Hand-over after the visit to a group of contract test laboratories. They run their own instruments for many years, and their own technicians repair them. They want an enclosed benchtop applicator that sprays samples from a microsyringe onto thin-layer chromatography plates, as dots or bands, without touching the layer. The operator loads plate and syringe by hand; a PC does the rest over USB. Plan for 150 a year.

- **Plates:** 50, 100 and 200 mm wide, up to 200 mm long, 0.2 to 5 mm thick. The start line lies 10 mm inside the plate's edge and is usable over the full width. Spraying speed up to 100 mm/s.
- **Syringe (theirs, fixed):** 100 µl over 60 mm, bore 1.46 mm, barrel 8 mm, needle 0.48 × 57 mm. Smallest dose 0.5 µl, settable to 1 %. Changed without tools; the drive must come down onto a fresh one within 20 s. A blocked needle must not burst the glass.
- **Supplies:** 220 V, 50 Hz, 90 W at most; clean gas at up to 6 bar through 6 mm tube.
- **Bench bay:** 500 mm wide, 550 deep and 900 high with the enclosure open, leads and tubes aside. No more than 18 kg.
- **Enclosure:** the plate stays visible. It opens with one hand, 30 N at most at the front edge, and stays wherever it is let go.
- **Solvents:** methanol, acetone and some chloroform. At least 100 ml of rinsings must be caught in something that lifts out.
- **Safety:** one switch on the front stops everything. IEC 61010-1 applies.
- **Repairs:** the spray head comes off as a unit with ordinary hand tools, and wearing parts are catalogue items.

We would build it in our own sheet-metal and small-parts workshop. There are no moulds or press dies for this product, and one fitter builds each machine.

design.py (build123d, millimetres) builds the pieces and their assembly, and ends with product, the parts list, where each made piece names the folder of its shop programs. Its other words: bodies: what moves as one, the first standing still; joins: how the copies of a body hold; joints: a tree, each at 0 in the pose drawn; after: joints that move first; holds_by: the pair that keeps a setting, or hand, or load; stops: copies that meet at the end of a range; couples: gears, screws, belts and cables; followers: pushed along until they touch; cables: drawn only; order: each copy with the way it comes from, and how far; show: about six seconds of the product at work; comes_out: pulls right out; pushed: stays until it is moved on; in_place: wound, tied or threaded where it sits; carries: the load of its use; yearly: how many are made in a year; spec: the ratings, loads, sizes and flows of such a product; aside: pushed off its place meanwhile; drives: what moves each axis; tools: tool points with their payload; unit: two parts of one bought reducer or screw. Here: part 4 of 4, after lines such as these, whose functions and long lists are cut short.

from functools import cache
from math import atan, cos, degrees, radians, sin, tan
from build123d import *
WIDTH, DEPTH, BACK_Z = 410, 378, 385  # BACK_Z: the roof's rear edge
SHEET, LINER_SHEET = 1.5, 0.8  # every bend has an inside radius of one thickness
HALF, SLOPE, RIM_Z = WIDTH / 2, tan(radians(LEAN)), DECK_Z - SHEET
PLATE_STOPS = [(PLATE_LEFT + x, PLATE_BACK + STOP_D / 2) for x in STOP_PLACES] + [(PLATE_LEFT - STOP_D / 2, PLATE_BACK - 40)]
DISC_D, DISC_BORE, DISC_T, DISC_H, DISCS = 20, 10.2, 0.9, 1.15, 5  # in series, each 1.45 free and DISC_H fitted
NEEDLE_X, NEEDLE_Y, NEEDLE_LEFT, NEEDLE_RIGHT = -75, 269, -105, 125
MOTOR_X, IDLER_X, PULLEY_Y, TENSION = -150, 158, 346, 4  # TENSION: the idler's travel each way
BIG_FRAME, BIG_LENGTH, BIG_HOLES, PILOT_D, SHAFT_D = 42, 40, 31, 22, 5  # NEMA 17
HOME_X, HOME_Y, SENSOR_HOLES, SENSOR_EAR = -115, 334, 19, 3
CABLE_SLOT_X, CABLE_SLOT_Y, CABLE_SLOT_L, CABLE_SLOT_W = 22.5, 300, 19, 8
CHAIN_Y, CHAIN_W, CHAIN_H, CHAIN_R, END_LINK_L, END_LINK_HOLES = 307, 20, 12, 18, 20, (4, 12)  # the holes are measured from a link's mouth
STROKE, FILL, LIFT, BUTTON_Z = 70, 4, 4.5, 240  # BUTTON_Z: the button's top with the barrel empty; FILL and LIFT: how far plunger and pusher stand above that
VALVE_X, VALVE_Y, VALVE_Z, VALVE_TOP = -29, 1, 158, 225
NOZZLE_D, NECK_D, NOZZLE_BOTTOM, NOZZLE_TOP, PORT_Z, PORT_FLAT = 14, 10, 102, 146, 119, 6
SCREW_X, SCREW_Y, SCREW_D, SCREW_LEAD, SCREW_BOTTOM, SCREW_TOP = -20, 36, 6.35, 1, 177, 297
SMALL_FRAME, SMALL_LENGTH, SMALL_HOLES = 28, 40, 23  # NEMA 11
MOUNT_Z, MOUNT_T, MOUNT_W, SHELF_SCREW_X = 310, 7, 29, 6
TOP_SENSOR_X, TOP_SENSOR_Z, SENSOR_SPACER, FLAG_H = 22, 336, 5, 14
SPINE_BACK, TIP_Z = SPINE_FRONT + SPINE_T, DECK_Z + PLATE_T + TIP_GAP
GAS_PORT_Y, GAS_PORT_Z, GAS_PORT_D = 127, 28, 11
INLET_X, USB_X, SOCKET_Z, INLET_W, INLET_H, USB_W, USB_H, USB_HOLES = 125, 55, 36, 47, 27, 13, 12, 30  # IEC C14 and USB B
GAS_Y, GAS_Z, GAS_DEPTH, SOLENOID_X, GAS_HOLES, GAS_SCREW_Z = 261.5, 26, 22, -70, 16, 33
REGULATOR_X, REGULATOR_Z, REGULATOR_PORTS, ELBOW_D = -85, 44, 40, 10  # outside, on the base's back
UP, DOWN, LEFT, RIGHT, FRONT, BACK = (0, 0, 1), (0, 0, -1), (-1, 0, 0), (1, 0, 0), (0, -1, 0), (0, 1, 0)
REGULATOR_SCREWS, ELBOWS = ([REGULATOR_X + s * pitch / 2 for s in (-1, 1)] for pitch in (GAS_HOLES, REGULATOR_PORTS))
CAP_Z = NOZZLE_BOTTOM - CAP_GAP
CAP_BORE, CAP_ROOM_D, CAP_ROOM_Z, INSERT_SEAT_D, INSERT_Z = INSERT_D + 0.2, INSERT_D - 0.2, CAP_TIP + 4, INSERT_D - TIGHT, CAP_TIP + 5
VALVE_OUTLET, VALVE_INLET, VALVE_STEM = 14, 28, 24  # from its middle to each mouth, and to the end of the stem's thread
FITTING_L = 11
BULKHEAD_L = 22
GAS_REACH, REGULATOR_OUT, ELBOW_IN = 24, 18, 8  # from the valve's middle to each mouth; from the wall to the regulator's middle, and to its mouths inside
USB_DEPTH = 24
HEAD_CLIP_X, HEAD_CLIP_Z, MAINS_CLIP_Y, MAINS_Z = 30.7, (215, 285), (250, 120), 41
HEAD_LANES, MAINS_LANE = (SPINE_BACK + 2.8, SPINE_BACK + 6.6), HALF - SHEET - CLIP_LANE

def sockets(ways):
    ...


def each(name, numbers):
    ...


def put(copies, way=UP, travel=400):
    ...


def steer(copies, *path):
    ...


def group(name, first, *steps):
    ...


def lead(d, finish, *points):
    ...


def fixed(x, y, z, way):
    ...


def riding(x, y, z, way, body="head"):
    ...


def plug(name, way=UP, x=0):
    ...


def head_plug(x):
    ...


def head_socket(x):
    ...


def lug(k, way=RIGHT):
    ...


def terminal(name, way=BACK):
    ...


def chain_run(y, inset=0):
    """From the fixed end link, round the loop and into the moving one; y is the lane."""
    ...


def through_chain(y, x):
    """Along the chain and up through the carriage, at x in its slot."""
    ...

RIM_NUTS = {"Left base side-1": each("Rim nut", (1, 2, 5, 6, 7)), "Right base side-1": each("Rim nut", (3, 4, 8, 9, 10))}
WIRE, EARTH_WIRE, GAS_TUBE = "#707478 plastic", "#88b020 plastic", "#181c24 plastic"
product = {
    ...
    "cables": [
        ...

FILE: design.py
        lead(2.4, EARTH_WIRE, lug(1), fixed(72, 255, 14, FRONT), fixed(72, 115, 14, FRONT), fixed(100, 88, 14, RIGHT), terminal("earth")),
        lead(2.4, EARTH_WIRE, lug(2), fixed(108, 246, 45, UP), fixed(108, 170, 62, FRONT), fixed(80, 135, 66, LEFT), fixed(55, 175, 70, BACK), fixed(90, 238, 77, RIGHT), lug(4, LEFT)),  # its loop lets the deck be lifted off
        lead(2.4, EARTH_WIRE, lug(3), fixed(150, 284, 18, RIGHT), fixed(178, 299, 60, UP), fixed(178, 299, 105, UP), fixed(190, 308, 160, (0.5, 0.8, 0)), lug(5, LEFT)),
        *[lead(2, colour, terminal(pole, FRONT), fixed(92, y, 28, LEFT), fixed(62, 138, 46, (-0.5, 0.8, 0.2)), plug("power", DOWN, x)) for pole, colour, x, y in (("plus", "#c02020 plastic", -1.25, 106), ("minus", "black plastic", 1.25, 101))],
        lead(4, WIRE, plug("usb"), fixed(54, 242, 48, BACK), fixed(USB_X, 300, 33, BACK), fixed(USB_X, DEPTH - SHEET - USB_DEPTH, SOCKET_Z, BACK)),
        *[lead(1.6, colour, plug("valve", UP, x), fixed(-42 + x, 250 + x, 54, (-0.6, 0.7, 0.4)), fixed(SOLENOID_X + 11, GAS_Y + x, 58, LEFT)) for colour, x in (("#c02020 plastic", -1.25), ("black plastic", 1.25))],
        lead(4, WIRE, plug("traverse motor"), fixed(-88, 228, 46, LEFT), fixed(-165, 238, 44, LEFT), fixed(-186, 262, 44, BACK), fixed(-168, 294, 37, (0.8, 0.6, 0)), fixed(MOTOR_X, PULLEY_Y - BIG_FRAME / 2 - 6, 34.5, BACK)),
        lead(3, WIRE, plug("traverse home"), fixed(-88, 185, 52, BACK), fixed(-104, 238, 58, (-0.7, 0.7, 0.1)), fixed(-160, 296, 66, BACK), fixed(-135, 316, 65, (1, 0.1, 0)), fixed(HOME_X - 3.1, HOME_Y - 4, 65, RIGHT)),
        lead(3.5, WIRE, plug("plunger motor"), fixed(30, 256, 44, (0.5, 0.8, -0.2)), fixed(42, 286, 18, BACK), *through_chain(0, CABLE_SLOT_X),
             riding(22, 49, 141, UP), riding(8, 49, 155, LEFT), head_plug(-5)),
        lead(3, WIRE, plug("plunger home"), fixed(44, 256, 40, (0.3, 0.9, -0.3)), fixed(47, 288, 18, BACK), *through_chain(4.5, CABLE_SLOT_X + 5),
             riding(28, 43, 146, UP), riding(16, 43, 158, LEFT), head_plug(6)),
        lead(4, WIRE, head_socket(-5), riding(17, HEAD_LANES[1], 161, RIGHT), *[riding(HEAD_CLIP_X, HEAD_LANES[1], z, UP) for z in (174, 292)], riding(28, 50, 328, (-0.3, 0.4, 0.85)),
             riding(SCREW_X + 6, SCREW_Y + SMALL_FRAME / 2 + 3, MOUNT_Z + MOUNT_T + SMALL_LENGTH - 3.5, LEFT)),
        lead(3, WIRE, head_socket(6), riding(19, HEAD_LANES[0], 162, RIGHT), *[riding(HEAD_CLIP_X, HEAD_LANES[0], z, UP) for z in (174, 305)], riding(TOP_SENSOR_X + 5, SPINE_BACK + SENSOR_SPACER + 2, TOP_SENSOR_Z - 3.1, UP)),
        lead(CHAIN_H, "black plastic", *chain_run(0, END_LINK_L)),
        lead(6, "#3070d0 plastic", fixed(BULKHEAD_L - HALF, GAS_PORT_Y, GAS_PORT_Z, RIGHT), fixed(-161, 155, 24, BACK), fixed(-161, 310, 15, BACK), fixed(-132, 339, 20, (1, 0.3, 0.3)),
             fixed(ELBOWS[0], DEPTH - ELBOW_IN, REGULATOR_Z, BACK)),
        lead(4, "#3070d0 plastic", fixed(ELBOWS[1], DEPTH - ELBOW_IN, REGULATOR_Z, FRONT), fixed(-100, 330, 16, LEFT), fixed(-130, 328, 13, LEFT), fixed(-152, 300, 13, FRONT),
             fixed(SOLENOID_X - GAS_REACH, GAS_Y, GAS_Z, RIGHT)),
        lead(4, "#3070d0 plastic", fixed(SOLENOID_X + GAS_REACH, GAS_Y, GAS_Z, RIGHT), fixed(14, GAS_Y + 2, 18, RIGHT), fixed(35, 283, 16, BACK), *through_chain(-4.5, CABLE_SLOT_X - 5),
             riding(-4, 54, 142, (-0.8, 0.3, 0.5)), riding(VALVE_X, VALVE_Y + VALVE_INLET, VALVE_Z, FRONT)),

        lead(4, GAS_TUBE, riding(VALVE_X, VALVE_Y, VALVE_Z - VALVE_OUTLET, DOWN), riding(VALVE_X, 0, PORT_Z + 12, DOWN), riding(-PORT_FLAT - FITTING_L, 0, PORT_Z, RIGHT)),
    ],
    "order": [
        {"put": ["Base-1"]}, put(each("Foot nut", (1, 2, 4))), steer("Foot nut-3", (0, 0, 10), (0, 30, 0), (0, 0, 80)), put(each("Standoff", 6) + ["Earth stud-1"], DOWN, 20),
        *[group(name, side, put(nuts, DOWN, 100)) for name, (side, nuts) in zip(("left side", "right side"), RIM_NUTS.items())],
        put("@left side", LEFT, 40), put("@right side", RIGHT, 40), steer(each("Cable clip", 2), (-30, 0, 0), (0, 0, 80)),
        put(each("Foot", 4), DOWN, 20), put(each("Foot screw", 4), DOWN, 20),
        put("Mains inlet-1", BACK, 50), put(["Mains switch-1", "Switch rocker-1"], (0, -1, SLOPE), 50),
        steer(each("Push-on terminal", 3), (0, -15, 0), (0, 0, 80)), steer(each("Push-on terminal", (4, 5, 6, 7)), (0, 40, -40 * SLOPE), (0, 0, 80)),
        steer("USB socket-1", (0, -20, 0), (0, 0, 80)), put(each("USB screw", 2), BACK, 20),
        put("Gas inlet-1", LEFT, 40), steer("Gas inlet nut-1", (30, 0, 0), (0, 0, 90)),
        put("Filter regulator-1", BACK, 30), steer(each("Gas unit screw", 2), (0, -20, 0), (0, 0, 80)),
        put("Power supply-1"), put(each("Supply washer", 2), DOWN, 20), put(each("Supply screw", 2), DOWN, 20),
        *[put(c) for c in ("Earth lug-1", "Earth washer-1", "Earth nut-1", *each("Earth lug", (2, 3, 4)), "Earth washer-2", "Earth nut-2")],
        group("board", "Controller board-1", put([c for n in (2, 3, 4, 5) for c in each(f"Header {n}-way", len(sockets(n)))], UP, 20)),
        put("@board"), put(each("Board screw", 6)), put([c for n in (2, 3, 4, 5) for c in each(f"Plug {n}-way", len(sockets(n)))]),
        group("traverse motor", ["Traverse motor-1", "Traverse rotor-1"], put("Pulley-1", UP, 40), put("Pulley set screw, thread lock-1", RIGHT, 30), put("Pulley set screw, thread lock-2", BACK, 30)),
        group("idler", "Idler-1", put(["Idler outer ring-1", "Idler inner ring-1"], DOWN, 20), put(["Idler outer ring-2", "Idler inner ring-2"], UP, 20)),
        group("left upright", "Upright-1", put("Beam dowel-1", UP, 20), put("Level shim-1", UP, 20)), group("right upright", "Upright-2", put("Beam dowel-2", UP, 20), put("Level shim-2", UP, 20)),
        group("gas", "Gas bracket-1", put(each("Gas bracket nut", 2), UP, 40), put("Solenoid valve-1", FRONT, 50), put(each("Gas unit screw", (3, 4)), BACK, 40)),
        put(["@gas", "Chain end link-1"]), put(each("Gas bracket screw", 2) + each("Chain screw", 2), DOWN, 20),
        group("hanger", "Chain hanger-1", put("Chain end link-2", DOWN, 20), put(each("Chain screw", (3, 4)), UP, 60)),
        group("carriage", "Carriage-1", put("Cable bush-1", UP, 60), put(["Height dowel-1", "Jack dowel-1"], FRONT, 20), put("@hanger", DOWN, 100), put(each("Hanger screw", 2), DOWN, 100)),
        group("belt bracket", "Belt bracket-1", put(each("Belt bracket nut", 2), FRONT, 40)),
        group("beam", "Cross beam-1", put("@left upright", DOWN, 80), put("@right upright", DOWN, 80), put(each("Beam screw", 4), UP, 30),
              put("@traverse motor", DOWN, 100), put(each("Traverse motor screw", 4), UP, 30), put("Home switch-1", DOWN, 80), put(each("Home switch screw", 2), DOWN, 80),
              put("Idler T-nut-1", DOWN, 80), *[put(c, UP, 40) for c in ("Idler spacer-1", "@idler", "Idler shim-1", "Idler bolt, thread lock-1")],
              put(["Traverse rail-1", *each("Traverse block", 2)], UP, 30), put(each("Rail screw", (1, 2, *range(7, 15))), UP, 30),
              {**put(each("Rail screw", (3, 4, 5, 6)), UP, 30), "aside": {c: [150, 0, 0] for c in each("Traverse block", 2)}},
              put(each("Buffer", 2), UP, 30), {"put": ["Belt-1"], "in_place": "wound"}, put("@carriage", FRONT, 80), put(each("Block screw", 8), UP, 60),
              put("@belt bracket", UP, 70), put(each("Belt bracket screw", 2), UP, 60), steer("Belt clamp-1", (0, 3, 0), (0, 0, 70)), put(each("Belt clamp screw", 2), BACK, 60)),
        put("@beam"), put(each("Upright screw", 4), DOWN, 30),
        group("deck", "Deck-1", put("Tray-1", DOWN, 50), put("Bonding stud-1", DOWN, 50), *[put(c, DOWN, 50) for c in ("Earth lug-5", "Earth washer-3", "Earth nut-3")],
              put(each("Plate stop", len(PLATE_STOPS)), UP, 20), put(each("Plate stop nut", len(PLATE_STOPS)), DOWN, 50)),
        steer("@deck", (0, 0, 0.5), (0, -14.4, 0), (0, 0, 29), (0, -30, 0), (0, 0, 170)), put(each("Deck screw", 4)),
        group("screw", ["Lead screw-1", "Lead nut-1", "Nut follower-1", "Nut spring-1"], put("Slide-1", DOWN, 120), put(each("Lead nut screw", 3), UP, 130)),
        group("plunger motor", "Motor mount-1", put(["Plunger motor-1", "Plunger rotor-1"], UP, 40), put(each("Plunger motor screw", 4), DOWN, 30)),
        group("drive", "Bearing block-1", put(["Thrust outer ring-1", "Thrust inner ring-1"], DOWN, 20), put("Preload shim-1", UP, 20), put(["Thrust outer ring-2", "Thrust inner ring-2"], UP, 20),
              put("@screw", DOWN, 60), put("Bearing locknut, thread lock-1", UP, 30), put("Coupling-1", UP, 30), put("@plunger motor", UP, 30), put(each("Coupling set screw, thread lock", 2), BACK, 30)),
        group("pusher", "Pusher-1", put("Finger magnet-1", DOWN, 20), put("Pusher finger-1", DOWN, 20), put("Finger pin-1", LEFT, 20)),
        group("nozzle cap", "Nozzle cap-1", put("Centring insert-1", UP, 30), {"put": ["Nozzle O-ring-1"], "in_place": "opened"}),
        group("nozzle", "Nozzle body-1", put("Needle guide-1", UP, 30), put("@nozzle cap", DOWN, 20), put("Nozzle fitting-1", LEFT, 20)),
        group("head", "Spine-1", put(["Plunger rail-1", "Plunger block-1"], BACK, 30), put(each("Plunger rail screw", (4, 5, 6)), BACK, 30),
              {**put(each("Plunger rail screw", 3), BACK, 30), "aside": {"Plunger block-1": [0, 0, STROKE - LIFT]}},
              put("Stop block-1", BACK, 50), put(each("Shelf screw, thread lock", (5, 6)), FRONT, 30), put("Stop nut-1", DOWN, 100), put("Stop screw-1", DOWN, 100),
              put("@drive", BACK, 60), put(each("Shelf screw, thread lock", 4), FRONT, 30), put(each("Slide screw", 4), BACK, 50),
              put(["Nozzle fork-1", "Cradle-1", "Stop block-2", "Metering valve-1"], FRONT, 50), put(each("Fork screw", 2) + each("Shelf screw, thread lock", (7, 8)) + ["Valve nut-1"], BACK, 50),
              put(each("Cradle screw", 2), FRONT, 40), put("@nozzle", FRONT, 40), put("Nozzle set screw, thread lock-1", RIGHT, 40), put("Jack screw-1", UP, 40),
              put(["Syringe barrel-1", "Syringe needle-1", "Syringe flange-1", "Syringe plunger-1"], UP, 270),
              steer("@pusher", (0, 0, 8), (0, 70, 0)), put("Plunger flag-1", UP, 130), put(each("Pusher screw", 2), UP, 130),
              put(each("Switch spacer", 2), BACK, 50), put("Home switch-2", BACK, 50), put(each("Top switch screw", 2), BACK, 50),
              put(["Head socket-1", "Tube nut-1", *each("Head cable clip", 2)], BACK, 50), put(each("Head socket screw", 2) + ["Plug 8-way-1"], BACK, 50),
              put("Head cover-1", BACK, 80), put(each("Cover screw", (1, 2)), LEFT, 20), put(each("Cover screw", (3, 4)), RIGHT, 20)),
        put("@head", FRONT, 300), put(each("Height washer", 4), FRONT, 300), put(each("Height screw", 4), FRONT, 300),
        group("left wall", "Left wall-1", steer(each("Panel nut", 3), (0, -10, 0), (80, 0, 0))),
        group("right wall", "Right wall-1", steer("Bonding stud-2", (-60, 0, 0)), steer(each("Panel nut", (4, 5, 6)), (0, -10, 0), (-80, 0, 0))),
        group("housing", "Inner wall-1", put(each("Inner wall nut", (1, 2)), LEFT, 20), put(each("Inner wall nut", (3, 4)), RIGHT, 20),
              put("@left wall", DOWN, 320), put("@right wall", DOWN, 320), put(each("Inner wall screw", (1, 2)), RIGHT, 60), put(each("Inner wall screw", (3, 4)), LEFT, 60)),
        put("@housing"), put(each("Wall screw", 6)), *[steer(c, (-22, 0, 0), (0, 90, 0)) for c in ("Earth lug-6", "Earth washer-4", "Earth nut-4")],
        group("roof", "Top cover-1", put(each("Panel nut", (7, 8, 9, 10)), FRONT, 30)), put("@roof", UP, 60), put(each("Hood pad", 2)),
        put("Waste liner-1"), steer("Purge cup-1", (0, 0, 22), (0, -100, 0), (0, 0, 300)), steer("Chromatography plate-1", (0, -30, 0), (0, 0, 320)),
        group("hood", "Hood skin-1", put("Hood cheek-1", LEFT, 20), put("Hood cheek-2", RIGHT, 20), put("Edge strip-1", UP, 20)),
        put("@hood"), put(each("Friction washer", 2), UP, 60), put("Friction washer-3", LEFT, 40), put("Friction washer-4", RIGHT, 40), put("Pivot pin-1", LEFT, 40), put("Pivot pin-2", RIGHT, 40),
        *[steer(c, (-s * travel, 0, 0), (0, 0, -30), (0, 80, 0)) for k, s in ((1, -1), (2, 1))
          for c, travel in (*[(disc, 20) for disc in each("Disc spring", range(k, 2 * DISCS + 1, 2))], (f"Pivot nut-{k}", 13.5))],
        put("Pivot cap-1", LEFT, 20), put("Pivot cap-2", RIGHT, 20), steer("Rear panel-1", (0, 5, 0), (0, 0, 20), (0, 60, 0)), put(each("Panel screw", 10), BACK, 30),
    ],
    "show": [
        {"move": {"hood": 125, "traverse": NEEDLE_LEFT - NEEDLE_X, "plunger": 60}, "seconds": 1.3}, {"move": {"plunger": -1}, "seconds": 1.2}, {"move": {"traverse": 0}, "seconds": 0.3},
        {"move": {"traverse": 170, "plunger": -2.75}, "seconds": 1.5, "steady": True}, {"move": {"traverse": 0, "plunger": -LIFT}, "seconds": 1.5, "steady": True}, {"move": {"hood": 0}, "seconds": 1},
    ],
    "carries": [{"on": ["Deck-1"], "newtons": 3}],
    "spec": {"grams": 15000, "volts": 220, "watts": 90,
             "flows": [{"of": "air", "bar": 6, "in": [NEEDLE_X - PORT_FLAT - FITTING_L + 1, NEEDLE_Y, PORT_Z], "out": [NEEDLE_X + 0.65, NEEDLE_Y, CAP_Z + CAP_ROOM_Z]}]},
}
